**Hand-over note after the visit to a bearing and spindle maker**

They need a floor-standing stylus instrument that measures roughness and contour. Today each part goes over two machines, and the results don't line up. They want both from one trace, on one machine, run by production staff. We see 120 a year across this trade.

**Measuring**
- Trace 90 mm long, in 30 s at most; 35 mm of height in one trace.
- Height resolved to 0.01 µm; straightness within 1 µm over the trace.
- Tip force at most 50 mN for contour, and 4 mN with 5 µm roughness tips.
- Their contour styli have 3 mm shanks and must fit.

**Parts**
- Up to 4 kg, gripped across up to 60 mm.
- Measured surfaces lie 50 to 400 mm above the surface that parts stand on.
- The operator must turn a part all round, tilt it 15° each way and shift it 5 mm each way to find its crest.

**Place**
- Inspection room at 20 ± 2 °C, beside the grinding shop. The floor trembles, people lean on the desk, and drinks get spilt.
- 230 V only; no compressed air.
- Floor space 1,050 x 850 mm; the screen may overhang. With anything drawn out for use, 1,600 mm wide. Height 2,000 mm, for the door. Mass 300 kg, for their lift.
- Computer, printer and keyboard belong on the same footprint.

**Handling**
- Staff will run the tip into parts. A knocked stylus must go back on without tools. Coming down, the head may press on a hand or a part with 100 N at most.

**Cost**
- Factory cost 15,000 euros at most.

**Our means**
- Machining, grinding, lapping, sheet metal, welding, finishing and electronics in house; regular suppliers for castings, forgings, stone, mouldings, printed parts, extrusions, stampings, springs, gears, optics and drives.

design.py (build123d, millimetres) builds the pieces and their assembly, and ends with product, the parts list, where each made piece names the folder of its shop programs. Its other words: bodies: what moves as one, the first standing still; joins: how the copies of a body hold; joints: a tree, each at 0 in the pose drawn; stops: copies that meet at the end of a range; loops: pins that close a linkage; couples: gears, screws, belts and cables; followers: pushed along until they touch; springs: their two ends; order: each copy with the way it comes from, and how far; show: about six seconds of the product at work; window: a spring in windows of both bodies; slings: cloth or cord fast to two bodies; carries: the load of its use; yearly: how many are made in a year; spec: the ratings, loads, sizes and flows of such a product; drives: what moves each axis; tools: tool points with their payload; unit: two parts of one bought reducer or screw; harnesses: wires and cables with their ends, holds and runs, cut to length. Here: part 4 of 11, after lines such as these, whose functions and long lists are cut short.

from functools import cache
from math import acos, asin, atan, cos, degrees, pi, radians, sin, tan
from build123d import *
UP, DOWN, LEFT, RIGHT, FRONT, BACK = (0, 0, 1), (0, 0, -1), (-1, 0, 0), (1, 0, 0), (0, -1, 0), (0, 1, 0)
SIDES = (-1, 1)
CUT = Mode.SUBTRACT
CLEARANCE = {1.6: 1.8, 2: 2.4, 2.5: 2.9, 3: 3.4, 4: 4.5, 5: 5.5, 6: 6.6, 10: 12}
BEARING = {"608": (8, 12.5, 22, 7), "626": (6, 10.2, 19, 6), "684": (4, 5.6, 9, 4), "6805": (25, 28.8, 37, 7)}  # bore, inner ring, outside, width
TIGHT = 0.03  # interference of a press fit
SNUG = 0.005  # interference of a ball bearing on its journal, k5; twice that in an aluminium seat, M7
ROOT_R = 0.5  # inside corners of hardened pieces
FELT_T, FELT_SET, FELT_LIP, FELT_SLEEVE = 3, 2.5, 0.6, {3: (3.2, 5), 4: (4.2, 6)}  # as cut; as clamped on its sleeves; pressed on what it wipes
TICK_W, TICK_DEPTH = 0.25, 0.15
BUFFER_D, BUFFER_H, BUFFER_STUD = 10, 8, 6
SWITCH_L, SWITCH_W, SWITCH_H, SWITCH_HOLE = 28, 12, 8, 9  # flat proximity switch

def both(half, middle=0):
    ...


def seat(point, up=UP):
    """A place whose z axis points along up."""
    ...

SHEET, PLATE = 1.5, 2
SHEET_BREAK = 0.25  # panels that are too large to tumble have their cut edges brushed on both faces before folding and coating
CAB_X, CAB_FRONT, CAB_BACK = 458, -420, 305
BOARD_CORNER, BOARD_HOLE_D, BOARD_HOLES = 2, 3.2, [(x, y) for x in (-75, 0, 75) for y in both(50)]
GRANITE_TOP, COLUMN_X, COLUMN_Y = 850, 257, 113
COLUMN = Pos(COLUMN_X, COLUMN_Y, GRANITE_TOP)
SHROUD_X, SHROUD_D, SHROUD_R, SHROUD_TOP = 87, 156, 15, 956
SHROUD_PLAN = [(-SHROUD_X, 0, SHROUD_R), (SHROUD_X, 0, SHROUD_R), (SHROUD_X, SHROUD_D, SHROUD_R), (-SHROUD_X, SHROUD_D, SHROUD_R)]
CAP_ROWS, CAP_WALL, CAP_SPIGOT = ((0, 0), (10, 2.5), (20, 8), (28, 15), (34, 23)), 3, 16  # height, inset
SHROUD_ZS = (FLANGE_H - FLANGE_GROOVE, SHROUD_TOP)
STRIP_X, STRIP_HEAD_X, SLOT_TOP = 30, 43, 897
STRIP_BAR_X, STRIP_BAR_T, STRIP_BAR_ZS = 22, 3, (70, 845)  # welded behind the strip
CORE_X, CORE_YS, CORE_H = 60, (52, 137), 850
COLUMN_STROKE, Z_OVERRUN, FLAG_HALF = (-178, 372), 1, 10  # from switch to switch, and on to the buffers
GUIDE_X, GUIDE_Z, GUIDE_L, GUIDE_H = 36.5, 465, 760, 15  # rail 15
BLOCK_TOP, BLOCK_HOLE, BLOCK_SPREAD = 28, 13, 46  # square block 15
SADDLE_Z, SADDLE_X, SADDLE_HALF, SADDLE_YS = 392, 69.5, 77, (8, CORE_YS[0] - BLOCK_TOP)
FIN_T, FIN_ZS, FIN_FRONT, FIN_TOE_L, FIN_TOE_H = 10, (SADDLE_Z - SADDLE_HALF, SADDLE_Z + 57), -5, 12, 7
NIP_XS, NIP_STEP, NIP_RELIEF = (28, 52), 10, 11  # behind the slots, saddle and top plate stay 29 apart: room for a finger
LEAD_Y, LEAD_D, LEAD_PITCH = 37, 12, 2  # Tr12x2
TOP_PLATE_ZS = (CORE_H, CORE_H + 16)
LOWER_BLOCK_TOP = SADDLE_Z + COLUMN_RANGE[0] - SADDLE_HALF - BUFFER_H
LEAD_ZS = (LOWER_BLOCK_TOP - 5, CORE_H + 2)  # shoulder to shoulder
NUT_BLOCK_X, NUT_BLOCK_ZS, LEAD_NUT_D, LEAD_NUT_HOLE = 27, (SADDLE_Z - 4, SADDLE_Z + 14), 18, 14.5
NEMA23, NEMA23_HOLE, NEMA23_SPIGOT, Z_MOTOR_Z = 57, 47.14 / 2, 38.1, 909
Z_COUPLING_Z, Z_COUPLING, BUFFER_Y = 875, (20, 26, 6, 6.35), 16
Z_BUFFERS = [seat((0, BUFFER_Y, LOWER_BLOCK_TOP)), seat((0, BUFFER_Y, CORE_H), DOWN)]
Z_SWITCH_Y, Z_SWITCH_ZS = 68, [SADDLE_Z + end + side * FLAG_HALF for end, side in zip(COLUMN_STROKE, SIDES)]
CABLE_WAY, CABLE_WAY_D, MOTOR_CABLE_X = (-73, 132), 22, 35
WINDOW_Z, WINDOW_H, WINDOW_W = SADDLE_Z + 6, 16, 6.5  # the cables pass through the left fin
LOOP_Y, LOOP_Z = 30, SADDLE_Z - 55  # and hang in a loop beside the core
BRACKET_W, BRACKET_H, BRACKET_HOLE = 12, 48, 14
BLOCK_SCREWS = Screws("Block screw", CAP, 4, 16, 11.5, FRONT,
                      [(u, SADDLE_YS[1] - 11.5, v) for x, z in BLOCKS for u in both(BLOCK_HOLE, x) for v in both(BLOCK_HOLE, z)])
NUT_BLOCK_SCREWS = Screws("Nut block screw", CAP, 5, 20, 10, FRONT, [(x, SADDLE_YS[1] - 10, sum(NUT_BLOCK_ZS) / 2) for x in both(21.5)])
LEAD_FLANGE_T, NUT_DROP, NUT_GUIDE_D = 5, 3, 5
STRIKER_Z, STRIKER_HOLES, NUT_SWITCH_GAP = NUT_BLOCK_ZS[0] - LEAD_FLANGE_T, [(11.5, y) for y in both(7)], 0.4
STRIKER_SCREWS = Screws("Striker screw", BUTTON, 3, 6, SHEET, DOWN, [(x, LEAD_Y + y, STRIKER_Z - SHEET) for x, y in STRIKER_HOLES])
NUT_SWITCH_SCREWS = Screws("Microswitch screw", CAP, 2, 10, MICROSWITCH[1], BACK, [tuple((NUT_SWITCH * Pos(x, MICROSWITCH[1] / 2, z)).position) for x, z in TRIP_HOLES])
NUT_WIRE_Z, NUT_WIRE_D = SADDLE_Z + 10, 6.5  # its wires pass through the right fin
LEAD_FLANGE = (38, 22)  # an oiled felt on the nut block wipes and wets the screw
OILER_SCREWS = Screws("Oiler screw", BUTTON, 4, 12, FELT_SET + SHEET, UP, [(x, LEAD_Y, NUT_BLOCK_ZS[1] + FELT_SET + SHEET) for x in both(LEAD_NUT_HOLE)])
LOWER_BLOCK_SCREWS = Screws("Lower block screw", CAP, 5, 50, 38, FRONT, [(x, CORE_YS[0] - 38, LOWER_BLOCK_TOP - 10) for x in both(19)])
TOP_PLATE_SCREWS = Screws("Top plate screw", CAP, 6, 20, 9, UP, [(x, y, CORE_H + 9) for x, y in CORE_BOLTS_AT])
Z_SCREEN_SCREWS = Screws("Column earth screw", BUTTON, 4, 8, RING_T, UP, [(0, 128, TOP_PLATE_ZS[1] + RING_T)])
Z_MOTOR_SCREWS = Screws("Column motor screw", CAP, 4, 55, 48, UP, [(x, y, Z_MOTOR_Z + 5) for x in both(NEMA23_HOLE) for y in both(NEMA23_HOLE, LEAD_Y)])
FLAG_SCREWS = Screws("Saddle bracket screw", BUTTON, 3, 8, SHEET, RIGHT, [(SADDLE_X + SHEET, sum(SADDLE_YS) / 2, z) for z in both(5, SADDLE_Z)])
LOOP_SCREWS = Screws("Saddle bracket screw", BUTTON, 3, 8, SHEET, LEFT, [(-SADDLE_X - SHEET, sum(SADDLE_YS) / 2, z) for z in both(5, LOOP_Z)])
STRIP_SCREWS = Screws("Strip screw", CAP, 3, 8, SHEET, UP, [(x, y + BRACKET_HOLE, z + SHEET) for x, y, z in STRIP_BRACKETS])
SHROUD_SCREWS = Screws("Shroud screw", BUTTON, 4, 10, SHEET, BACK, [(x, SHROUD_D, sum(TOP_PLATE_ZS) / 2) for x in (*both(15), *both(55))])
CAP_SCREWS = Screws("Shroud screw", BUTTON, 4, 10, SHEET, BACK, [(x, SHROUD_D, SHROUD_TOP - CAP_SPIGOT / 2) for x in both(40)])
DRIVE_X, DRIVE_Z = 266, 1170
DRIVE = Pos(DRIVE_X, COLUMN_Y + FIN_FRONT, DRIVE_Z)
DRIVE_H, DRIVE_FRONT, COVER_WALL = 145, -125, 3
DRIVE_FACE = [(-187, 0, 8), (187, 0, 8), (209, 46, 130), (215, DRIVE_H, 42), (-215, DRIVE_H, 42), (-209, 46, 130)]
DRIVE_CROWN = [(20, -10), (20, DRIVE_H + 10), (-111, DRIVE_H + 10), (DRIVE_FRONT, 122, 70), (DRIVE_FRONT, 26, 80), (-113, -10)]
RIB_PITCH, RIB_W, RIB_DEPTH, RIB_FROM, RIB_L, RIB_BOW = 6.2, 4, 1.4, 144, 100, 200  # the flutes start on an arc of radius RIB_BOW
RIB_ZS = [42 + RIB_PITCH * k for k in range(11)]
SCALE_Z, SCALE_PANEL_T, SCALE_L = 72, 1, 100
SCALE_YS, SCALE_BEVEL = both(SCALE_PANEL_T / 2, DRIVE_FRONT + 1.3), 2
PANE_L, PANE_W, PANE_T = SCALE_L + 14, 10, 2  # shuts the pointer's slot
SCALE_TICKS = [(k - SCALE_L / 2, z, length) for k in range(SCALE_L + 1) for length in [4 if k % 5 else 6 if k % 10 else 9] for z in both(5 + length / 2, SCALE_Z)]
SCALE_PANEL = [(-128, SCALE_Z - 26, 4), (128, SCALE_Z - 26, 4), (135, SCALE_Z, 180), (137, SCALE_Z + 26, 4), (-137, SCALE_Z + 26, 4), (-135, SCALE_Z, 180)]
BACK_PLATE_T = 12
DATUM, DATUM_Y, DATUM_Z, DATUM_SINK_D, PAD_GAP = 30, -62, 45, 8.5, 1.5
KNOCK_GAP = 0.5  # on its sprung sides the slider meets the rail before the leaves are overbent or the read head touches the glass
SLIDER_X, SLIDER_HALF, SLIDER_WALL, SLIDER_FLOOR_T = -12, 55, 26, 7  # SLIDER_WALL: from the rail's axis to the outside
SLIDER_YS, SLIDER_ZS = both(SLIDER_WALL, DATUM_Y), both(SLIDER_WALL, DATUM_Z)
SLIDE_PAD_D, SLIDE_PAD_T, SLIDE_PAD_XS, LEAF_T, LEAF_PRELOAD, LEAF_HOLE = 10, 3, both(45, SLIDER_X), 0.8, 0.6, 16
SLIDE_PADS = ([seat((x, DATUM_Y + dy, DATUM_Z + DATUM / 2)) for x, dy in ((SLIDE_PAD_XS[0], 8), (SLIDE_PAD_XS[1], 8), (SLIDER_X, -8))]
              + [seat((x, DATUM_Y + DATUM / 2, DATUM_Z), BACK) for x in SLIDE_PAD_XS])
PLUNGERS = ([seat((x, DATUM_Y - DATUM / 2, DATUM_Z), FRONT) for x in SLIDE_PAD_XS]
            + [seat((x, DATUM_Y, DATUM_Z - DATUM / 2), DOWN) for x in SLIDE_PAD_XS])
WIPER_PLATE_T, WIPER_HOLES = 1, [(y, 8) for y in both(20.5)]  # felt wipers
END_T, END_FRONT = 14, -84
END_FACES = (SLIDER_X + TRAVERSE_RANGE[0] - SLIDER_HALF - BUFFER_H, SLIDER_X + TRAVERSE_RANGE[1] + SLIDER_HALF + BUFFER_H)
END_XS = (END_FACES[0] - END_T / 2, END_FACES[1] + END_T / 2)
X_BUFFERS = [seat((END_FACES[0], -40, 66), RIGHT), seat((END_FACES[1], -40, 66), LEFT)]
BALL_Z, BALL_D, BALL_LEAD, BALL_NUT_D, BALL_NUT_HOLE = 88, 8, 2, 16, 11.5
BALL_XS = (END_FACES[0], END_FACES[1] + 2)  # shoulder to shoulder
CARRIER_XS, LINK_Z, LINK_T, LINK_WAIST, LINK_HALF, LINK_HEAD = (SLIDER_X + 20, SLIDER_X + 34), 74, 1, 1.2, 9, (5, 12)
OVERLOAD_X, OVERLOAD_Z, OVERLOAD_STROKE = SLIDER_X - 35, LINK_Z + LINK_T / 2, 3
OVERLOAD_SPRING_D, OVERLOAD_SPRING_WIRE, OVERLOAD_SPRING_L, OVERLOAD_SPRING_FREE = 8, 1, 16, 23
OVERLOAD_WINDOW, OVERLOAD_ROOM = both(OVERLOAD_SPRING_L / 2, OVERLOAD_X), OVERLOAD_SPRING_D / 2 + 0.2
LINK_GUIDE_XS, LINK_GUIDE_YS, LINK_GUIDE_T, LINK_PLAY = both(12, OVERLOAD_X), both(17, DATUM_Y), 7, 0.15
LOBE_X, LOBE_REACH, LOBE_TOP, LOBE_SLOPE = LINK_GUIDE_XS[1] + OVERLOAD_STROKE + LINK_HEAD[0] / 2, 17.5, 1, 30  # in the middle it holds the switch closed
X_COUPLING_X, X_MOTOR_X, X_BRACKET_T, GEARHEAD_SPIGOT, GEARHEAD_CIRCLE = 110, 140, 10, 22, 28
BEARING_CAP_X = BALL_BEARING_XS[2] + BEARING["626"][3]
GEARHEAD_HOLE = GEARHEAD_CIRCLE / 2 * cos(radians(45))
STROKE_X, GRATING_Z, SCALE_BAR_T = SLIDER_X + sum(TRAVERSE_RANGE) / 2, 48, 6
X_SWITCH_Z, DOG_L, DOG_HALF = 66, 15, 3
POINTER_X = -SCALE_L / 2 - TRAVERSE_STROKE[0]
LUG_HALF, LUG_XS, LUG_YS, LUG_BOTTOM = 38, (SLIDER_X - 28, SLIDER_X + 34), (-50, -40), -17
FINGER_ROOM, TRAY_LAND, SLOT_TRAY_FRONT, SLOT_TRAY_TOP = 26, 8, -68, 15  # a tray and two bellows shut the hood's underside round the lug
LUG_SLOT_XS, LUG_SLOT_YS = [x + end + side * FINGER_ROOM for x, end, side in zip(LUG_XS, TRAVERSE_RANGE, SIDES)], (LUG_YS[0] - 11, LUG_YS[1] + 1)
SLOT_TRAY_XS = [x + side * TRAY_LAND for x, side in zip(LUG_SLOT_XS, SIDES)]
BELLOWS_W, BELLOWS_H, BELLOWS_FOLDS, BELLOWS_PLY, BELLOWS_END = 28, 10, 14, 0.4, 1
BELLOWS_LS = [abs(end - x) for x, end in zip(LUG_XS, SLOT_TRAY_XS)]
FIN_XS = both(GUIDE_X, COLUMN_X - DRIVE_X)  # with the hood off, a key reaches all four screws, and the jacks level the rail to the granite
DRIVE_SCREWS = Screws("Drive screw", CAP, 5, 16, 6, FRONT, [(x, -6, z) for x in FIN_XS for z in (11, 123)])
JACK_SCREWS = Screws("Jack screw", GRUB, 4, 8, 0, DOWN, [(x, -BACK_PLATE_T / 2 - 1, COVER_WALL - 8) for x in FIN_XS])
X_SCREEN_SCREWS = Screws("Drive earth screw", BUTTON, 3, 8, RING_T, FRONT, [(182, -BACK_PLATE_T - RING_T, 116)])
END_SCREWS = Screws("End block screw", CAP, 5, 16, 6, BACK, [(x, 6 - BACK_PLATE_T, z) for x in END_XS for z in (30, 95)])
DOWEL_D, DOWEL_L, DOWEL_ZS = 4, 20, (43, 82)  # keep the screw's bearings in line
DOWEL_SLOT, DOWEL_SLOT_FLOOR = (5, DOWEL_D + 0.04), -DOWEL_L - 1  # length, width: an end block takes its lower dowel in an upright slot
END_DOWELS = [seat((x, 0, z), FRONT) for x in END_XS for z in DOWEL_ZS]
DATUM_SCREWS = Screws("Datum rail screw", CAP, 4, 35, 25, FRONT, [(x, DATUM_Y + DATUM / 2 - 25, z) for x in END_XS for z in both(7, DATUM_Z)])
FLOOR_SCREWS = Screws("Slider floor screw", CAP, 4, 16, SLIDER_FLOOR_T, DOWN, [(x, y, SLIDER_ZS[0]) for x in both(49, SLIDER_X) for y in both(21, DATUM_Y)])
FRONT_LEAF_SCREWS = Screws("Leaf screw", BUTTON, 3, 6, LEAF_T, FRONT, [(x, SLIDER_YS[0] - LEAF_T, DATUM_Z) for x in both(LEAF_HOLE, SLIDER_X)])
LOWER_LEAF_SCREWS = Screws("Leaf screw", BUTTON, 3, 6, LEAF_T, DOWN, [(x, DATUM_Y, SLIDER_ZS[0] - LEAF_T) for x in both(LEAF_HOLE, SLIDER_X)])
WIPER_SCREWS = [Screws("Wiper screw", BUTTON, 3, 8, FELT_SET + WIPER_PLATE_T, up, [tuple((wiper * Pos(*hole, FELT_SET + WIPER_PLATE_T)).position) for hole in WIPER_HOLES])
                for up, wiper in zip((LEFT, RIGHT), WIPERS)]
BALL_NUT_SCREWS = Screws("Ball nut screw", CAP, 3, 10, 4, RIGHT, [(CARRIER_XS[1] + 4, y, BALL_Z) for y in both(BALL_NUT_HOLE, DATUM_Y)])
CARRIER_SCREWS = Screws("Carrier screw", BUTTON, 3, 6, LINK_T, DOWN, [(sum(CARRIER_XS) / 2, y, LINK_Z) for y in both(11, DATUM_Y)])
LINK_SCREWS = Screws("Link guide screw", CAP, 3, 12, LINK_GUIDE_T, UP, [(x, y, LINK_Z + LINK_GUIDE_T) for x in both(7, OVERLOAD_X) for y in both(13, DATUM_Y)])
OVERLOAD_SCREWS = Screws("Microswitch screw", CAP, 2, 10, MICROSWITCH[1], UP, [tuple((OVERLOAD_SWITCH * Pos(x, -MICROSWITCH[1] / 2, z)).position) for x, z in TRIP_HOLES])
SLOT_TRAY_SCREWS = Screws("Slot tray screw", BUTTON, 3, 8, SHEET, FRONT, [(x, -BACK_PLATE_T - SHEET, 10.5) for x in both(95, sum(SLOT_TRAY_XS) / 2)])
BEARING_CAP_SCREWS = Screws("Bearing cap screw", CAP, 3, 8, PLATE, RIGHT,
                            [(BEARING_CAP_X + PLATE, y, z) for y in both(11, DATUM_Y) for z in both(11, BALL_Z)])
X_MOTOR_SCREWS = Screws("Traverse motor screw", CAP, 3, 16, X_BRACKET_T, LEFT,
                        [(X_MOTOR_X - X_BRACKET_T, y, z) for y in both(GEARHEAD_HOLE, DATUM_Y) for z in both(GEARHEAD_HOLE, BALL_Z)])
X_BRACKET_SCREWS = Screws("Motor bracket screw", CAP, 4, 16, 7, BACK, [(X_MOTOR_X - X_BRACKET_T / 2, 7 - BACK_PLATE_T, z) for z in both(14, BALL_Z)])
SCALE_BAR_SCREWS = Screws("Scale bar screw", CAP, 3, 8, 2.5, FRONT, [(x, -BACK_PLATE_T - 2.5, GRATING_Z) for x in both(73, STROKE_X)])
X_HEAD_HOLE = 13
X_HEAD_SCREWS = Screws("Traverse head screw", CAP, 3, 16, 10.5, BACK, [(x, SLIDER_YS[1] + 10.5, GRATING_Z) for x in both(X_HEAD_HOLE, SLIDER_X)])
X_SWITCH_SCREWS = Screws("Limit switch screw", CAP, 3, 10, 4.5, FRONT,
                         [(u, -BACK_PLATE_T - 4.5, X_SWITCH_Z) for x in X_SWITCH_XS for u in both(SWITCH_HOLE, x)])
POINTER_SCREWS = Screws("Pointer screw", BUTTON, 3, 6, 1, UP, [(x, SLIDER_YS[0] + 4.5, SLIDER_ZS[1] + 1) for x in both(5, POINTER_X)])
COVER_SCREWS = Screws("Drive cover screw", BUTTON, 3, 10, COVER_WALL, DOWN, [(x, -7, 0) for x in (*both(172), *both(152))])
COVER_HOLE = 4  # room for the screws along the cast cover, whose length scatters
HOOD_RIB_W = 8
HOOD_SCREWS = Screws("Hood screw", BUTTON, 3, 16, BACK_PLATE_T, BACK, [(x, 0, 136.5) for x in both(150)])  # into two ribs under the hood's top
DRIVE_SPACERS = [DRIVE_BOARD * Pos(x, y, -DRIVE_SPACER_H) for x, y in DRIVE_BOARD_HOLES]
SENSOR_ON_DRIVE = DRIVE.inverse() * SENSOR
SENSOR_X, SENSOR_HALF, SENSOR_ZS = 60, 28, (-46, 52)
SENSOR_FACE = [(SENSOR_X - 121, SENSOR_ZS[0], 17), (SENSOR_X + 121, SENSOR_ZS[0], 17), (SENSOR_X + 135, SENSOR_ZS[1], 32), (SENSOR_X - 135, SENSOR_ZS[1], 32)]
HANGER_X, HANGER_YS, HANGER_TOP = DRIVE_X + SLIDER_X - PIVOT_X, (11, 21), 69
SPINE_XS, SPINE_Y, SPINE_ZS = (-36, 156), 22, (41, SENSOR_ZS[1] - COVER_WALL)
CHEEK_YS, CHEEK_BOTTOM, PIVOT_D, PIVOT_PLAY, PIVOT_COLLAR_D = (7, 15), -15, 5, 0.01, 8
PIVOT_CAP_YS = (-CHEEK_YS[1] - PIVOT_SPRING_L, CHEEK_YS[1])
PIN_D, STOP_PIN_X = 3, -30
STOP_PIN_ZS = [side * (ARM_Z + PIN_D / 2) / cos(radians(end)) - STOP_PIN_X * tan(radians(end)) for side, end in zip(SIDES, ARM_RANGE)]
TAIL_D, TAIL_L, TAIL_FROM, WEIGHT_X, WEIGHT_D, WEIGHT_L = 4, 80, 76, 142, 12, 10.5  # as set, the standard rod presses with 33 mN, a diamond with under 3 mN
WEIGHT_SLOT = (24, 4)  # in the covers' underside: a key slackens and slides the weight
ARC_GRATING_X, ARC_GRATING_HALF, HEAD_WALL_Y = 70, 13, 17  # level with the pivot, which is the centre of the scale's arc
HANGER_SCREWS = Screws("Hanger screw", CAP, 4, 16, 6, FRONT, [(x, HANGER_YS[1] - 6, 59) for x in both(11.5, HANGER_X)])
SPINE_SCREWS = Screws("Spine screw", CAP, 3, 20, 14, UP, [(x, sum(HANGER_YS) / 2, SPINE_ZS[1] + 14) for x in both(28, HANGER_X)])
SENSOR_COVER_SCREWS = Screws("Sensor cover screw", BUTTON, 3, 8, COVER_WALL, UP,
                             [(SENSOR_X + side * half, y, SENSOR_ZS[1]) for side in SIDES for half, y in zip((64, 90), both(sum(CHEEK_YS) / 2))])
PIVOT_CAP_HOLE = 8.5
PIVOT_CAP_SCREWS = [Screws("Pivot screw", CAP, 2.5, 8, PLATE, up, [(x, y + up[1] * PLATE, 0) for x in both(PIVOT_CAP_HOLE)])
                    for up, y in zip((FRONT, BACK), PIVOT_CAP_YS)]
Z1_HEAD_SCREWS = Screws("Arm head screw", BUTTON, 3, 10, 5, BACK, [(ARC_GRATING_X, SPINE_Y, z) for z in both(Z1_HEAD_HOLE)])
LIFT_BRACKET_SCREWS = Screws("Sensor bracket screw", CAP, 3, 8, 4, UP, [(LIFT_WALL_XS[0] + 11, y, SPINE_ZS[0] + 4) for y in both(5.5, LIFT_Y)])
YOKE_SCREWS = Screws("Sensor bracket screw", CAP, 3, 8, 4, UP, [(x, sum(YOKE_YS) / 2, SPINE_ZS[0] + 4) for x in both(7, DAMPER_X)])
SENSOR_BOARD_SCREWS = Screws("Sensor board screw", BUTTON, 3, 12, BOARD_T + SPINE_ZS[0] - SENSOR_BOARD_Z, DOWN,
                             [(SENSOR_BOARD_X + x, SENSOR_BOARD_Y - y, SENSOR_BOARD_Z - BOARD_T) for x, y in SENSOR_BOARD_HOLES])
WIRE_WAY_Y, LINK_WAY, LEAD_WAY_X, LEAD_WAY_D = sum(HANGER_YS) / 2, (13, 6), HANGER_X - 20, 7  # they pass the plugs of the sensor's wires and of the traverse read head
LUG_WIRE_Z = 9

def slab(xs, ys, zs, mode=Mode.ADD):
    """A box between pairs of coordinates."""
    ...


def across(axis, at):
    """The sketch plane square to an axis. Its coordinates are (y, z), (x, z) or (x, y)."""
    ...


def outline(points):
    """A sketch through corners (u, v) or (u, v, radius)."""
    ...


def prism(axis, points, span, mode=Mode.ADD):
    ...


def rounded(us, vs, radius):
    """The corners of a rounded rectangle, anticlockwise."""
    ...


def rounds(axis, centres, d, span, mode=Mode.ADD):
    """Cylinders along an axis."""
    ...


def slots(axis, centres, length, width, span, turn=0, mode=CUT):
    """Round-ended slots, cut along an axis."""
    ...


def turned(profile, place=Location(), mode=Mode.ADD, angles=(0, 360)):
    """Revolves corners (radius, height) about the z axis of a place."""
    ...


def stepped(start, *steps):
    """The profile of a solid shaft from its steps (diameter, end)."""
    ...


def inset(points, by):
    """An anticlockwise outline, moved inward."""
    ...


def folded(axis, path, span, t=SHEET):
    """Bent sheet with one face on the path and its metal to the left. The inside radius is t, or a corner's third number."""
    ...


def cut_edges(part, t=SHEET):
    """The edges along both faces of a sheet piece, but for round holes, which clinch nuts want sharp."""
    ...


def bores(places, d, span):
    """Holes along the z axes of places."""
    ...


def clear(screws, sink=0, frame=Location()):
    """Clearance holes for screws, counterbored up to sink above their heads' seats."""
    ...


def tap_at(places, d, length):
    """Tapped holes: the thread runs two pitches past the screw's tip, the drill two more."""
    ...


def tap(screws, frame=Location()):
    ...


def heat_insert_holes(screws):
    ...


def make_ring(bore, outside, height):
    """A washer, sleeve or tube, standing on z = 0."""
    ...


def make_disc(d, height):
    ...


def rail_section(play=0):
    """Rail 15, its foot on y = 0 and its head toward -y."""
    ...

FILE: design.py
@cache
def make_guide_block():
    with BuildPart() as block:
        slab(both(17), (-BLOCK_TOP, -4.3), both(19.7))
        slab(both(16.5), (0.5 - BLOCK_TOP, -4.3), both(30.7))
        prism("z", rail_section(0.04), both(31), CUT)
        turned(stepped(30.7, (5, 33), (2.8, 34), (4, 36)), Pos(0, 5.5 - BLOCK_TOP))  # grease nipple
        rounds("y", [(x, z) for x in both(BLOCK_HOLE) for z in both(BLOCK_HOLE)], 4, (-BLOCK_TOP, 6 - BLOCK_TOP), CUT)
    return block.part


def make_saddle():
    """The drive unit stands on jack screws in the toes of its fins."""
    bottom, top = both(SADDLE_HALF, SADDLE_Z)
    half = [(SADDLE_X, bottom, 5), (SADDLE_X, top - NIP_STEP, 5), (NIP_XS[0] - 4, top - NIP_STEP, 10), (NIP_XS[0] - 4 - NIP_STEP, top, 5)]
    with BuildPart() as saddle:
        prism("y", half + [(-x, z, r) for x, z, r in half[::-1]], SADDLE_YS)
        for x in both(GUIDE_X):
            slab(both(FIN_T / 2, x), (FIN_FRONT, SADDLE_YS[0]), FIN_ZS)
            slab(both(FIN_T / 2, x), (FIN_FRONT - FIN_TOE_L, FIN_FRONT), (bottom, bottom + FIN_TOE_H))
        prism("y", rounded((-GUIDE_X - 24, 8 - GUIDE_X), both(WINDOW_H / 2 + 5, WINDOW_Z), 4), (SADDLE_YS[0] + 2, SADDLE_YS[1]), CUT)
        slots("y", [(-GUIDE_X, WINDOW_Z)], WINDOW_H, WINDOW_W, (FIN_FRONT, SADDLE_YS[1]), turn=90)
        rounds("y", [(GUIDE_X, NUT_WIRE_Z)], NUT_WIRE_D, (FIN_FRONT, SADDLE_YS[1]), CUT)
        rounds("z", [tuple((COLUMN.inverse() * DRIVE * place).position)[:2] for place in JACK_SCREWS.seats], JACK_SCREWS.d, (bottom, bottom + FIN_TOE_H), CUT)
        clear(BLOCK_SCREWS, 4.5)
        clear(NUT_BLOCK_SCREWS, 6)
        for screws in (FLAG_SCREWS, LOOP_SCREWS, NUT_SWITCH_SCREWS):
            tap(screws)
        tap(DRIVE_SCREWS, COLUMN.inverse() * DRIVE)
    return saddle.part


def make_nut_block():
    with BuildPart() as block:
        slab(both(NUT_BLOCK_X), (SADDLE_YS[1], CORE_YS[0] - 2), NUT_BLOCK_ZS)
        rounds("z", [(0, LEAD_Y)], LEAD_NUT_D + 0.2, NUT_BLOCK_ZS, CUT)
        tap(NUT_BLOCK_SCREWS)
        rounds("z", [point[:2] for point in OILER_SCREWS.points], OILER_SCREWS.d, NUT_BLOCK_ZS, CUT)
    return block.part


def make_lead_screw():
    """Tr12x2 with machined ends: journals 8, thread M8x1, stub 6."""
    with BuildPart() as screw:
        turned(stepped(LEAD_ZS[0] - 9, (8 + SNUG, LEAD_ZS[0]), (LEAD_D, LEAD_ZS[1]), (8 + SNUG, TOP_PLATE_ZS[1] - 1), (8, Z_COUPLING_Z - 1), (6, Z_COUPLING_Z + 11)))
    return screw.part


def make_lead_nut():
    flange, top = -LEAD_FLANGE_T, NUT_BLOCK_ZS[1] - NUT_BLOCK_ZS[0]
    with BuildPart() as nut:
        slots("z", [(0, 0)], *LEAD_FLANGE, (flange, 0), mode=Mode.ADD)
        rounds("z", [(0, 0)], LEAD_NUT_D, (0, top))
        rounds("z", [(0, 0)], LEAD_D + 0.1, (flange, top), CUT)
        rounds("z", [(x, 0) for x in both(LEAD_NUT_HOLE)], NUT_GUIDE_D + 0.3, (flange, 0), CUT)
        rounds("z", STRIKER_HOLES, STRIKER_SCREWS.d, (flange, 0), CUT)
    return nut.part


def make_nut_striker():
    """Screwed under the nut's flange, clear of the guide's head; its tongue holds the switch closed."""
    tongue = SADDLE_YS[1] + 0.7 - LEAD_Y
    with BuildPart() as striker:
        prism("z", [(7.5, tongue, 1), (GUIDE_X + 4, tongue, 2), (GUIDE_X + 4, -5, 2), (24, -5, 2), (24, 11, 4), (7.5, 11, 1),
                    (7.5, 3, 0.5), (11, 3, 1), (13, 4.3, 1), (19, 4.3, 4), (19, -4.3, 4), (13, -4.3, 1), (11, -3, 1), (7.5, -3, 0.5)], (-SHEET, 0))
        rounds("z", STRIKER_HOLES, BOARD_HOLE_D, (-SHEET, 0), CUT)
    return striker.part


def oiler_ring(bore, hole, thickness):
    with BuildPart() as ring:
        with BuildSketch():
            RectangleRounded(*LEAD_FLANGE, 4)
            Circle(bore / 2, mode=CUT)
            with GridLocations(2 * LEAD_NUT_HOLE, 0, 2, 1):
                Circle(hole / 2, mode=CUT)
        extrude(amount=thickness)
    return ring.part


def make_oiler_felt():
    return oiler_ring(LEAD_D - 2 * FELT_LIP, FELT_SLEEVE[4][1], FELT_T)


def make_oiler_plate():
    return oiler_ring(LEAD_D + 3, CLEARANCE[4], SHEET)


def make_lower_block():
    """Carries the screw's floating bearing and the lower buffer."""
    zs = (LOWER_BLOCK_TOP - 20, LOWER_BLOCK_TOP)
    with BuildPart() as block:
        slab(both(NUT_BLOCK_X), (SADDLE_YS[0], CORE_YS[0]), zs)
        turned(stepped(zs[0], (BEARING["608"][2], LEAD_ZS[0] + 1), (18, zs[1])), Pos(0, LEAD_Y), CUT)
        clear(LOWER_BLOCK_SCREWS, 6)
        tap_at(Z_BUFFERS[:1], 4, BUFFER_STUD)
    return block.part


def make_top_plate():
    """The screw hangs from the pair of bearings in it; its rim locates the shroud."""
    with BuildPart() as plate:
        prism("z", rounded(both(SHROUD_X - SHEET - 0.3), (SHEET + 0.3, SHROUD_D - SHEET), SHROUD_R), TOP_PLATE_ZS)
        turned(stepped(CORE_H, (18, LEAD_ZS[1]), (BEARING["608"][2], TOP_PLATE_ZS[1])), Pos(0, LEAD_Y), CUT)
        slots("z", [(MOTOR_CABLE_X, SHROUD_D)], 48, CABLE_WAY_D, TOP_PLATE_ZS, turn=90)
        for side in SIDES:
            xs = sorted(side * x for x in NIP_XS)
            prism("z", rounded(xs, (-10, CORE_YS[0] - 2), 6), (CORE_H, CORE_H + NIP_RELIEF), CUT)
            prism("z", rounded(xs, (SADDLE_YS[1], CORE_YS[0] - 2), 6), TOP_PLATE_ZS, CUT)
        clear(TOP_PLATE_SCREWS, 7)
        for screws in (Z_MOTOR_SCREWS, STRIP_SCREWS, SHROUD_SCREWS, Z_SCREEN_SCREWS):
            tap(screws)
        tap_at(Z_BUFFERS[1:], 4, BUFFER_STUD)
    return plate.part


def make_motor_stool():
    """NEMA 23 mount. Its floor holds the bearings down; the window lets a key reach the coupling."""
    zs = (TOP_PLATE_ZS[1], Z_MOTOR_Z)
    with BuildPart() as stool:
        prism("z", rounded(both(NEMA23 / 2), both(NEMA23 / 2, LEAD_Y), 4), zs)
        turned(stepped(zs[0], (19, zs[0] + 3), (NEMA23_SPIGOT + 0.05, zs[1])), Pos(0, LEAD_Y), CUT)
        slots("x", [(LEAD_Y, Z_COUPLING_Z + 13)], 28, 16, both(NEMA23), turn=90)
        clear(Z_MOTOR_SCREWS)
    return stool.part


def make_column_motor():
    """NEMA 23, its face on z = 0 and its shaft toward -z."""
    holes = [(x, y) for x in both(NEMA23_HOLE) for y in both(NEMA23_HOLE)]
    with BuildPart() as motor:
        prism("z", rounded(both(NEMA23 / 2), both(NEMA23 / 2), 4), (0, 51))
        for x, y in holes:
            prism("z", rounded(both(9, 1.18 * x), both(9, 1.18 * y), 4), (5, 51), CUT)
        rounds("z", holes, 5, (0, 5), CUT)
        rounds("z", [(0, 0)], NEMA23_SPIGOT, (-1.6, 0))
        rounds("z", [(0, 0)], 6.4, (-1.6, 30), CUT)
    return motor.part


def make_limit_flag():
    with BuildPart() as flag:
        prism("x", rounded((SADDLE_YS[0], Z_SWITCH_Y + SWITCH_W / 2), both(FLAG_HALF, SADDLE_Z), 2), (SADDLE_X, SADDLE_X + SHEET))
        clear(FLAG_SCREWS)
    return flag.part

def make_loop_bracket():
    """The moving end of the cable loop is tied to the bridge between its slots."""
    xs = (-SADDLE_X - SHEET, -SADDLE_X)
    with BuildPart() as bracket:
        prism("x", rounded((SADDLE_YS[0], LOOP_Y + 10), both(10, LOOP_Z), 2), xs)
        slots("x", [(y, LOOP_Z) for y in both(4, LOOP_Y)], 7, 2.5, xs, turn=90)
        clear(LOOP_SCREWS)
    return bracket.part


@cache
def make_right_shroud(deburred=True):
    bend = SHROUD_R - SHEET
    with BuildPart() as shroud:
        folded("z", [(STRIP_HEAD_X + 0.2, 0), (SHROUD_X, 0, bend), (SHROUD_X, SHROUD_D, bend), (0.2, SHROUD_D)], SHROUD_ZS)
        clear(SHROUD_SCREWS)
        clear(CAP_SCREWS)
        if deburred:
            chamfer(cut_edges(shroud.part), SHEET_BREAK)
    return shroud.part


def make_left_shroud(deburred=True):
    with BuildPart() as shroud:
        mirror(make_right_shroud(deburred), Plane.YZ)
    return shroud.part


def make_front_strip(deburred=True):
    """The saddle's fins run in the slots on both sides of it."""
    half = [(STRIP_X, SHROUD_ZS[0]), (STRIP_X, SLOT_TOP, 6), (STRIP_HEAD_X - 1.5, SLOT_TOP, 5), (STRIP_HEAD_X - 1.5, SLOT_TOP - 6),
            (STRIP_HEAD_X, SLOT_TOP - 6), (STRIP_HEAD_X, SHROUD_TOP)]
    with BuildPart() as strip:
        prism("y", half + [(-x, *rest) for x, *rest in half[::-1]], (0, SHEET))
        if deburred:
            chamfer(cut_edges(strip.part), SHEET_BREAK)
    return strip.part


def make_strip_stiffener():
    with BuildPart() as bar:
        prism("y", rounded(both(STRIP_BAR_X), STRIP_BAR_ZS, 3), (SHEET, SHEET + STRIP_BAR_T))
    return bar.part


@cache
def make_strip_bracket():
    with BuildPart() as bracket:
        folded("x", [(0, BRACKET_H), (0, 0), (BRACKET_HOLE + 6, 0)], both(BRACKET_W / 2))
        rounds("z", [(0, BRACKET_HOLE)], CLEARANCE[3], (0, SHEET), CUT)
    return bracket.part


def make_column_cap():
    def dome(wall, mode):
        crown = CAP_ROWS[-1][0]
        loft([across("z", SHROUD_TOP + height * (1 - wall / crown))
              * outline(rounded(both(SHROUD_X - by - 1.5 * wall), (by + 1.5 * wall, SHROUD_D - by - 1.5 * wall), SHROUD_R - 1.5 * wall)).face()
              for height, by in CAP_ROWS], mode=mode)

    spigot = (SHROUD_TOP - CAP_SPIGOT, SHROUD_TOP)
    with BuildPart() as cap:
        dome(0, Mode.ADD)
        prism("z", inset(SHROUD_PLAN, SHEET + 0.3), spigot)
        dome(CAP_WALL, CUT)
        prism("z", inset(SHROUD_PLAN, SHEET + CAP_WALL + 0.5), spigot, CUT)
        for x, _, _ in CAP_SCREWS.points:
            slab(both(6, x), (SHROUD_D - 15, SHROUD_D - SHEET), spigot)
        heat_insert_holes(CAP_SCREWS)
    return cap.part


# ================================================================ Drive unit
def make_drive_cover():
    """Round-bottomed flutes run out at both ends, the lowest from end to end; the scale panel lies in a bevelled recess between them."""
    r = (RIB_W ** 2 / 4 + RIB_DEPTH ** 2) / (2 * RIB_DEPTH)
    with BuildPart() as flute:
        with BuildSketch(Plane.XZ):
            with Locations((0, RIB_L / 2)):
                SlotOverall(RIB_L, 2 * r, rotation=90)
            split(bisect_by=Plane.YZ)
        revolve()
    with BuildPart() as room:
        prism("y", inset(DRIVE_FACE, COVER_WALL), (DRIVE_FRONT, 0))
        prism("x", inset(DRIVE_CROWN, COVER_WALL + SCALE_PANEL_T), both(CAB_X), Mode.INTERSECT)
        slots("y", [(x, z + HOOD_RIB_W) for x, _, z in HOOD_SCREWS.points], 3 * HOOD_RIB_W, HOOD_RIB_W, (DRIVE_FRONT, -BACK_PLATE_T), turn=90)
    with BuildPart() as cover:
        prism("y", DRIVE_FACE, (DRIVE_FRONT - 1, -2))
        prism("x", DRIVE_CROWN, both(CAB_X), Mode.INTERSECT)
        brow = [edge for edge in cover.edges() if edge.bounding_box().max.Y < DRIVE_FRONT / 2
                and (abs(edge.center().X) > 1 or not 0.1 < edge.center().Z < DRIVE_H - 0.1)]
        fillet(brow, 5)
        add(room.part, mode=CUT)
        with Locations(*[Plane((side * (RIB_FROM - (RIB_ZS[-1] - z) ** 2 / (2 * RIB_BOW)), DRIVE_FRONT + RIB_DEPTH - r, z), x_dir=FRONT, z_dir=(side, 0, 0))
                         for side in SIDES for z in RIB_ZS]):
            add(flute.part, mode=CUT)
        rounds("x", [(DRIVE_FRONT + RIB_DEPTH - r, RIB_ZS[0] - RIB_PITCH)], 2 * r, both(CAB_X), CUT)
        loft([across("y", y) * outline(inset(SCALE_PANEL, -margin)) for y, margin in ((DRIVE_FRONT, SCALE_BEVEL), (SCALE_YS[1], 0.3))], ruled=True, mode=CUT)
        slots("y", [(0, SCALE_Z)], PANE_L + 1, PANE_W + 1, (DRIVE_FRONT, DRIVE_FRONT + 10))
        prism("z", inset(rounded(SLOT_TRAY_XS, (SLOT_TRAY_FRONT + SHEET, 10), 0.5), -SHEET - 0.5), (0, COVER_WALL), CUT)  # for the slot tray
        slots("z", [point[:2] for point in COVER_SCREWS.points], COVER_HOLE, CLEARANCE[COVER_SCREWS.d], (0, COVER_SCREWS.length))
        heat_insert_holes(HOOD_SCREWS)
    return cover.part


def make_scale_panel(deburred=True):
    """Millimetre ticks on both sides of the pointer's slot."""
    with BuildPart() as panel:
        prism("y", SCALE_PANEL, SCALE_YS)
        slots("y", [(0, SCALE_Z)], SCALE_L + 6, 4, SCALE_YS)
        if deburred:
            chamfer(cut_edges(panel.part, SCALE_PANEL_T), SHEET_BREAK)
        with BuildSketch(across("y", SCALE_YS[0])):
            for length in {tick[2] for tick in SCALE_TICKS}:
                with Locations(*[tick[:2] for tick in SCALE_TICKS if tick[2] == length]):
                    Rectangle(TICK_W, length)
        extrude(amount=-0.3, mode=CUT)
    return panel.part


def make_scale_pane():
    with BuildPart() as pane:
        slots("y", [(0, SCALE_Z)], PANE_L, PANE_W, (SCALE_YS[1], SCALE_YS[1] + PANE_T), mode=Mode.ADD)
    return pane.part


def make_back_plate():
    with BuildPart() as plate:
        prism("y", [(x, z - 0.3, r) for x, z, r in inset(DRIVE_FACE, COVER_WALL + 0.3)], (-BACK_PLATE_T, 0))
        slots("y", [(FIN_XS[0], GRANITE_TOP + WINDOW_Z - DRIVE_Z + 4)], WINDOW_H + 14, 20, (-BACK_PLATE_T, 0), turn=90)
        rounds("y", [(FIN_XS[1], GRANITE_TOP + NUT_WIRE_Z - DRIVE_Z)], NUT_WIRE_D + 2, (-BACK_PLATE_T, 0), CUT)
        tap_at(DRIVE_SPACERS, 3, 6)
        bores(HOOD_SCREWS.seats, COVER_HOLE, (-BACK_PLATE_T, 0))
        bores(END_DOWELS, DOWEL_D - TIGHT, (0, DOWEL_L))
        for screws in (DRIVE_SCREWS, END_SCREWS, X_BRACKET_SCREWS):
            clear(screws, 6)
        for screws in (SCALE_BAR_SCREWS, X_SWITCH_SCREWS, COVER_SCREWS, X_SCREEN_SCREWS, SLOT_TRAY_SCREWS):
            tap(screws)
    return plate.part


def end_block(end, bearing_seat):
    """Holds one end of the datum rail in a notch, and one end of the ball screw."""
    xs = both(END_T / 2, END_XS[end])
    with BuildPart() as block:
        prism("x", [(-BACK_PLATE_T, 18), (-BACK_PLATE_T, 108), (END_FRONT, 108, 5), (END_FRONT, 18, 5)], xs)
        slab(xs, (END_FRONT, DATUM_Y + DATUM / 2), (DATUM_Z - DATUM / 2, DATUM_Z + DATUM / 2 + 0.5), CUT)
        rounds("x", [(DATUM_Y + DATUM / 2 - 1, z) for z in both(DATUM / 2 - 0.5, DATUM_Z)], 5, xs, CUT)  # corner reliefs
        turned(bearing_seat, seat((0, DATUM_Y, BALL_Z), RIGHT), CUT)
        for screws in (END_SCREWS, DATUM_SCREWS, BEARING_CAP_SCREWS):
            tap(screws)
        tap_at([X_BUFFERS[end]], 4, BUFFER_STUD)
        bores(END_DOWELS[1::2], DOWEL_D, (0, DOWEL_L + 2))
        slots("y", [(END_XS[end], DOWEL_ZS[0])], *DOWEL_SLOT, (DOWEL_SLOT_FLOOR, 0), turn=90)
    return block.part


def make_left_end_block():
    return end_block(0, stepped(END_FACES[0] - END_T, (15, END_FACES[0] - 7), (BEARING["626"][2], END_FACES[0])))


def make_right_end_block():
    return end_block(1, stepped(END_FACES[1], (15, BALL_XS[1]), (BEARING["626"][2], END_FACES[1] + END_T)))


def make_bearing_cap():
    xs = (BEARING_CAP_X, BEARING_CAP_X + PLATE)
    with BuildPart() as cap:
        prism("x", rounded(both(16, DATUM_Y), both(16, BALL_Z), 4), xs)
        rounds("x", [(DATUM_Y, BALL_Z)], 16.5, xs, CUT)
        clear(BEARING_CAP_SCREWS)
    return cap.part


def make_datum_rail():
    """Its top and rear faces are lapped: they are the straightness reference."""
    with BuildPart() as rail:
        slab((END_FACES[0] - END_T, END_FACES[1] + END_T), both(DATUM / 2, DATUM_Y), both(DATUM / 2, DATUM_Z))
        clear(DATUM_SCREWS)
        for place in DATUM_SCREWS.seats:
            turned([(0, 0), (DATUM_SINK_D / 2, 0, ROOT_R), (DATUM_SINK_D / 2, DATUM), (0, DATUM)], place, CUT)
    return rail.part


def spring_pocket():
    """Half of it lies in the slider and half in the link's guide; its ends take the overload spring."""
    prism("z", rounded(OVERLOAD_WINDOW, both(OVERLOAD_ROOM + 2, DATUM_Y), 2.1), both(OVERLOAD_ROOM, OVERLOAD_Z), CUT)


def make_slider():
    xs = both(SLIDER_HALF, SLIDER_X)
    with BuildPart() as slider:
        slab(xs, SLIDER_YS, (SLIDER_ZS[0] + SLIDER_FLOOR_T, SLIDER_ZS[1]))
        slab(LINK_GUIDE_XS, LINK_GUIDE_YS, (SLIDER_ZS[1], LINK_Z))
        spring_pocket()
        slab(xs, (DATUM_Y - DATUM / 2 - KNOCK_GAP, DATUM_Y + DATUM / 2 + PAD_GAP), (0, DATUM_Z + DATUM / 2 + PAD_GAP), CUT)
        bores(SLIDE_PADS, SLIDE_PAD_D, (0, SLIDE_PAD_T))
        bores(PLUNGERS[:2], SLIDE_PAD_D, (0, SLIDER_WALL))
        for screws in (FLOOR_SCREWS, FRONT_LEAF_SCREWS, LINK_SCREWS, OVERLOAD_SCREWS, X_HEAD_SCREWS, POINTER_SCREWS, *WIPER_SCREWS):
            tap(screws)
        tap_at([seat((SLIDER_X, SLIDER_YS[1], X_SWITCH_Z), BACK)], 3, 6)
    return slider.part


def make_slider_floor():
    """Closes the slider round the rail; the sensor hangs on its lug."""
    with BuildPart() as floor:
        slab(both(SLIDER_HALF, SLIDER_X), SLIDER_YS, (SLIDER_ZS[0], SLIDER_ZS[0] + SLIDER_FLOOR_T))
        slab(both(SLIDER_HALF, SLIDER_X), both(DATUM / 2 - 1, DATUM_Y), (SLIDER_ZS[0], DATUM_Z - DATUM / 2 - KNOCK_GAP))
        slab(LUG_XS, LUG_YS, (LUG_BOTTOM, SLIDER_ZS[0]))
        bores(PLUNGERS[2:], SLIDE_PAD_D, (0, SLIDER_WALL))
        clear(FLOOR_SCREWS)
        bores(LOWER_LEAF_SCREWS.mouths, LOWER_LEAF_SCREWS.d, (-SLIDER_WALL, 0))
        tap(HANGER_SCREWS, SENSOR_ON_DRIVE)
        rounds("y", [(SENSOR_ON_DRIVE.position.X + LEAD_WAY_X, LUG_WIRE_Z)], 7, LUG_YS, CUT)
    return floor.part


def make_slide_pad():
    return make_disc(SLIDE_PAD_D + 0.05, SLIDE_PAD_T)


def make_pad_plunger():
    return make_disc(SLIDE_PAD_D - 0.05, SLIDER_WALL - DATUM / 2 + LEAF_PRELOAD)


@cache
def make_leaf_spring():
    """Each end presses a plunger on the rail with about 15 N."""
    with BuildPart() as leaf:
        slots("z", [(0, 0)], SLIDE_PAD_XS[1] - SLIDE_PAD_XS[0] + 6, SLIDE_PAD_D, (0, LEAF_T), mode=Mode.ADD)
        rounds("z", [(x, 0) for x in both(LEAF_HOLE)], CLEARANCE[3], (0, LEAF_T), CUT)
    return leaf.part


def wiper_frame(gap, hole, thickness):
    """Straddles the datum rail with this gap; its shoulders clear the buffers."""
    inner, foot = DATUM / 2 + gap, -DATUM / 2
    half = [(inner, inner), (inner, foot), (25, foot, 2), (25, 11.5, 2), (13.5, 21, 2)]
    with BuildPart() as frame:
        prism("z", half + [(-u, *rest) for u, *rest in half[::-1]], (0, thickness))
        rounds("z", WIPER_HOLES, hole, (0, thickness), CUT)
    return frame.part


def make_rail_wiper():
    """Sweeps the reference faces ahead of the pads."""
    return wiper_frame(-FELT_LIP, FELT_SLEEVE[3][1], FELT_T)


def make_wiper_plate():
    return wiper_frame(1, CLEARANCE[3], WIPER_PLATE_T)


def make_ball_screw():
    """8 x 2 with machined ends: journals 6, thread M6x0.75, stub 5."""
    with BuildPart() as screw:
        turned(stepped(BALL_XS[0] - 8, (6 + SNUG, BALL_XS[0]), (BALL_D, BALL_XS[1]), (6 + SNUG, END_FACES[1] + END_T - 1), (6, X_COUPLING_X - 1), (5, X_COUPLING_X + 9)))
    return screw.part


def make_ball_nut():
    with BuildPart() as nut:
        slots("z", [(0, 0)], 30, 18, (0, 4), mode=Mode.ADD)
        rounds("z", [(0, 0)], BALL_NUT_D, (-16, 0))
        rounds("z", [(0, 0)], BALL_D + 0.1, (-16, 4), CUT)
        rounds("z", [(x, 0) for x in both(BALL_NUT_HOLE)], CLEARANCE[3], (0, 4), CUT)
    return nut.part


def make_nut_carrier():
    with BuildPart() as carrier:
        slab(CARRIER_XS, both(16, DATUM_Y), (LINK_Z + LINK_T, BALL_Z + 11))
        rounds("x", [(DATUM_Y, BALL_Z)], BALL_NUT_D + 0.1, CARRIER_XS, CUT)
        tap(BALL_NUT_SCREWS)
        tap(CARRIER_SCREWS)
    return carrier.part


def make_drive_link():
    """Its slim waist passes thrust, and yields to the screw's wobble both ways. Its frame takes the overload spring, between two heads that stop on the guide."""
    (head_l, head), (pad, end) = LINK_HEAD, CARRIER_XS
    left, right = (x + side * OVERLOAD_STROKE for x, side in zip(LINK_GUIDE_XS, SIDES))
    half = [(left - head_l, head, 1), (left, head), (left, LINK_HALF), (right, LINK_HALF), (right, head), (right + head_l, head),
            (right + head_l, LINK_WAIST / 2, 2), (pad, LINK_WAIST / 2, 2), (pad, 16, 1), (end, 16, 1)]
    lobe = [(head_l / 2, head), (head_l / 2, LOBE_REACH - (head_l - LOBE_TOP) / 2 * tan(radians(LOBE_SLOPE))), (LOBE_TOP / 2, LOBE_REACH)]
    zs = (LINK_Z, LINK_Z + LINK_T)
    with BuildPart() as link:
        prism("z", [(x, DATUM_Y + side * y, *r) for side in SIDES for x, y, *r in half[::-side]], zs)
        prism("z", [(LOBE_X + side * x, DATUM_Y - y) for side in SIDES for x, y in lobe[::-side]], zs)
        slab(OVERLOAD_WINDOW, both(OVERLOAD_ROOM, DATUM_Y), zs, CUT)
        clear(CARRIER_SCREWS)
    return link.part


def make_link_guide():
    """Bridges the link, which slides in its channel."""
    with BuildPart() as guide:
        slab(LINK_GUIDE_XS, LINK_GUIDE_YS, (LINK_Z, LINK_Z + LINK_GUIDE_T))
        slab(LINK_GUIDE_XS, both(LINK_HALF + LINK_PLAY, DATUM_Y), (LINK_Z, LINK_Z + LINK_T + LINK_PLAY), CUT)
        spring_pocket()
        clear(LINK_SCREWS)
    return guide.part


def make_overload_spring():
    return make_ring(OVERLOAD_SPRING_D - 2 * OVERLOAD_SPRING_WIRE, OVERLOAD_SPRING_D, OVERLOAD_SPRING_L)


def make_slot_tray():
    """Lies in the hood's floor. The bellows run on the edges of its slot, and end on its two upturned tabs."""
    (left, right), floor, top = SLOT_TRAY_XS, COVER_WALL, SLOT_TRAY_TOP
    with BuildPart() as tray:
        folded("y", [(right, top), (right, floor), (left, floor), (left, top)], (SLOT_TRAY_FRONT, -BACK_PLATE_T - 4))
        for x, _, _ in SLOT_TRAY_SCREWS.points:
            folded("x", [(LUG_SLOT_YS[1], floor - SHEET), (-BACK_PLATE_T, floor - SHEET), (-BACK_PLATE_T, top)], both(8, x))
        prism("z", rounded(LUG_SLOT_XS, LUG_SLOT_YS, 2), (0, floor), CUT)
        clear(SLOT_TRAY_SCREWS)
    return tray.part


def flat_bellows(length):
    """Pleated cloth between two self-adhesive end plates, drawn out along z."""
    crest, start = BELLOWS_H / 2, BELLOWS_END - BELLOWS_PLY / 2
    step = (length - 2 * BELLOWS_END) / (2 * BELLOWS_FOLDS)
    pleats = [(crest * (-1) ** k, start + k * step) for k in range(2 * BELLOWS_FOLDS + 1)]
    with BuildPart() as bellows:
        prism("x", pleats + [(y, z + BELLOWS_PLY) for y, z in pleats[::-1]], both(BELLOWS_W / 2))
        for zs in ((0, BELLOWS_END), (length - BELLOWS_END, length)):
            slab(both(BELLOWS_W / 2), both(crest), zs)
    return bellows.part


def make_left_bellows():
    return flat_bellows(BELLOWS_LS[0])


def make_right_bellows():
    return flat_bellows(BELLOWS_LS[1])


def make_motor_bracket():
    xs = (X_MOTOR_X - X_BRACKET_T, X_MOTOR_X)
    with BuildPart() as bracket:
        prism("x", [(-BACK_PLATE_T, BALL_Z - 21), (-BACK_PLATE_T, BALL_Z + 21), (END_FRONT, BALL_Z + 21, 5), (END_FRONT, BALL_Z - 21, 5)], xs)
        rounds("x", [(DATUM_Y, BALL_Z)], GEARHEAD_SPIGOT + 0.05, xs, CUT)
        clear(X_MOTOR_SCREWS)
        tap(X_BRACKET_SCREWS)
    return bracket.part


def make_traverse_motor():
    """NEMA 17 with a planetary head, its face on z = 0 and its shaft toward -z."""
    with BuildPart() as motor:
        turned(stepped(-2, (GEARHEAD_SPIGOT, 0), (36, 26)))
        prism("z", rounded(both(21), both(21), 5), (26, 60))
        rounds("z", [(x, y) for x in both(GEARHEAD_HOLE) for y in both(GEARHEAD_HOLE)], 3, (0, 8), CUT)
        rounds("z", [(0, 0)], 6.05, (-2, 20), CUT)
    return motor.part


def make_scale_bar():
    with BuildPart() as bar:
        slab(both(80, STROKE_X), (-BACK_PLATE_T - SCALE_BAR_T, -BACK_PLATE_T), both(10, GRATING_Z))
        clear(SCALE_BAR_SCREWS, SCALE_BAR_T)
    return bar.part


def make_traverse_grating():
    with BuildPart() as glass:
        slab(both(65), (-3, 0), both(8))
    return glass.part


def make_traverse_head():
    holes = [(x, 0) for x in both(X_HEAD_HOLE)]
    with BuildPart() as head:
        prism("y", rounded(both(18), both(7), 1.5), (0, 14))
        rounds("y", holes, CLEARANCE[3], (0, 14), CUT)
        rounds("y", holes, 6, (X_HEAD_SCREWS.grip, 14), CUT)
    return head.part


def make_pointer():
    y, z = DRIVE_FRONT + COVER_WALL + SCALE_PANEL_T + 1.5, SLIDER_ZS[1]
    with BuildPart() as pointer:
        folded("x", [(y, z + 8), (y, z), (SLIDER_YS[0], z)], both(2, POINTER_X), 1)
        prism("z", rounded(both(10, POINTER_X), (SLIDER_YS[0], SLIDER_YS[0] + 9), 1.5), (z, z + 1))
        clear(POINTER_SCREWS)
    return pointer.part


# ================================================================ Sensor
def sensor_cover(side):
    with BuildPart() as cover:
        prism("y", SENSOR_FACE, (0, side * SENSOR_HALF))
        fillet(cover.edges().group_by(Axis.Y)[0 if side < 0 else -1], 2)
        prism("y", inset(SENSOR_FACE, COVER_WALL), (0, side * (SENSOR_HALF - COVER_WALL)), CUT)
        prism("x", rounded(both(10), both(21.5), 4), (-80, -55), CUT)  # window for the arm
        slots("z", [(WEIGHT_X, 0)], *WEIGHT_SLOT, (SENSOR_ZS[0], SENSOR_ZS[0] + COVER_WALL))
        if side > 0:
            slab(both(LUG_HALF + 0.3, HANGER_X), (HANGER_YS[0] - 0.3, HANGER_YS[1] + 0.3), (SPINE_ZS[1], SENSOR_ZS[1]), CUT)
        clear(SENSOR_COVER_SCREWS)
    return cover.part


def make_sensor_front_cover():
    return sensor_cover(-1)


def make_sensor_rear_cover():
    return sensor_cover(1)


def wire_ways(zs):
    slots("z", [(HANGER_X, WIRE_WAY_Y)], *LINK_WAY, zs)
    rounds("z", [(LEAD_WAY_X, WIRE_WAY_Y)], LEAD_WAY_D, zs, CUT)

def make_hanger():
    with BuildPart() as hanger:
        slab(both(LUG_HALF, HANGER_X), HANGER_YS, (SPINE_ZS[1], HANGER_TOP))
        wire_ways((SPINE_ZS[1], HANGER_TOP))
        clear(HANGER_SCREWS, 4)
        clear(SPINE_SCREWS, 6)
    return hanger.part


def make_sensor_base():
    """A spine with walls hanging from it: the pivot's fork and the read head's wall."""
    under = SPINE_ZS[0]
    with BuildPart() as base:
        slab(SPINE_XS, both(SPINE_Y), SPINE_ZS)
        slab(both(13), (PIVOT_CAP_YS[0], -CHEEK_YS[0]), (CHEEK_BOTTOM, under))
        slab((SPINE_XS[0], 13), CHEEK_YS, (CHEEK_BOTTOM, under))
        slab(both(10, ARC_GRATING_X), (HEAD_WALL_Y, SPINE_Y), (-ARC_GRATING_HALF - 1, under))
        rounds("y", [(0, 0)], BEARING["684"][2], both(SPINE_Y), CUT)
        tap(PIVOT_CAP_SCREWS[0])
        rounds("y", [(x, 0) for x in both(PIVOT_CAP_HOLE)], PIVOT_CAP_SCREWS[1].d, CHEEK_YS, CUT)
        rounds("y", [(STOP_PIN_X, z) for z in STOP_PIN_ZS], PIN_D - TIGHT, CHEEK_YS, CUT)
        wire_ways(SPINE_ZS)
        rounds("z", [point[:2] for point in SPINE_SCREWS.points + SENSOR_BOARD_SCREWS.points + SENSOR_COVER_SCREWS.points[2:]], 3, SPINE_ZS, CUT)
        tap_at(SENSOR_COVER_SCREWS.seats[:2], 3, SENSOR_COVER_SCREWS.length)
        clear(Z1_HEAD_SCREWS)
        for screws in (LIFT_BRACKET_SCREWS, YOKE_SCREWS):
            clear(screws, 4)
    return base.part
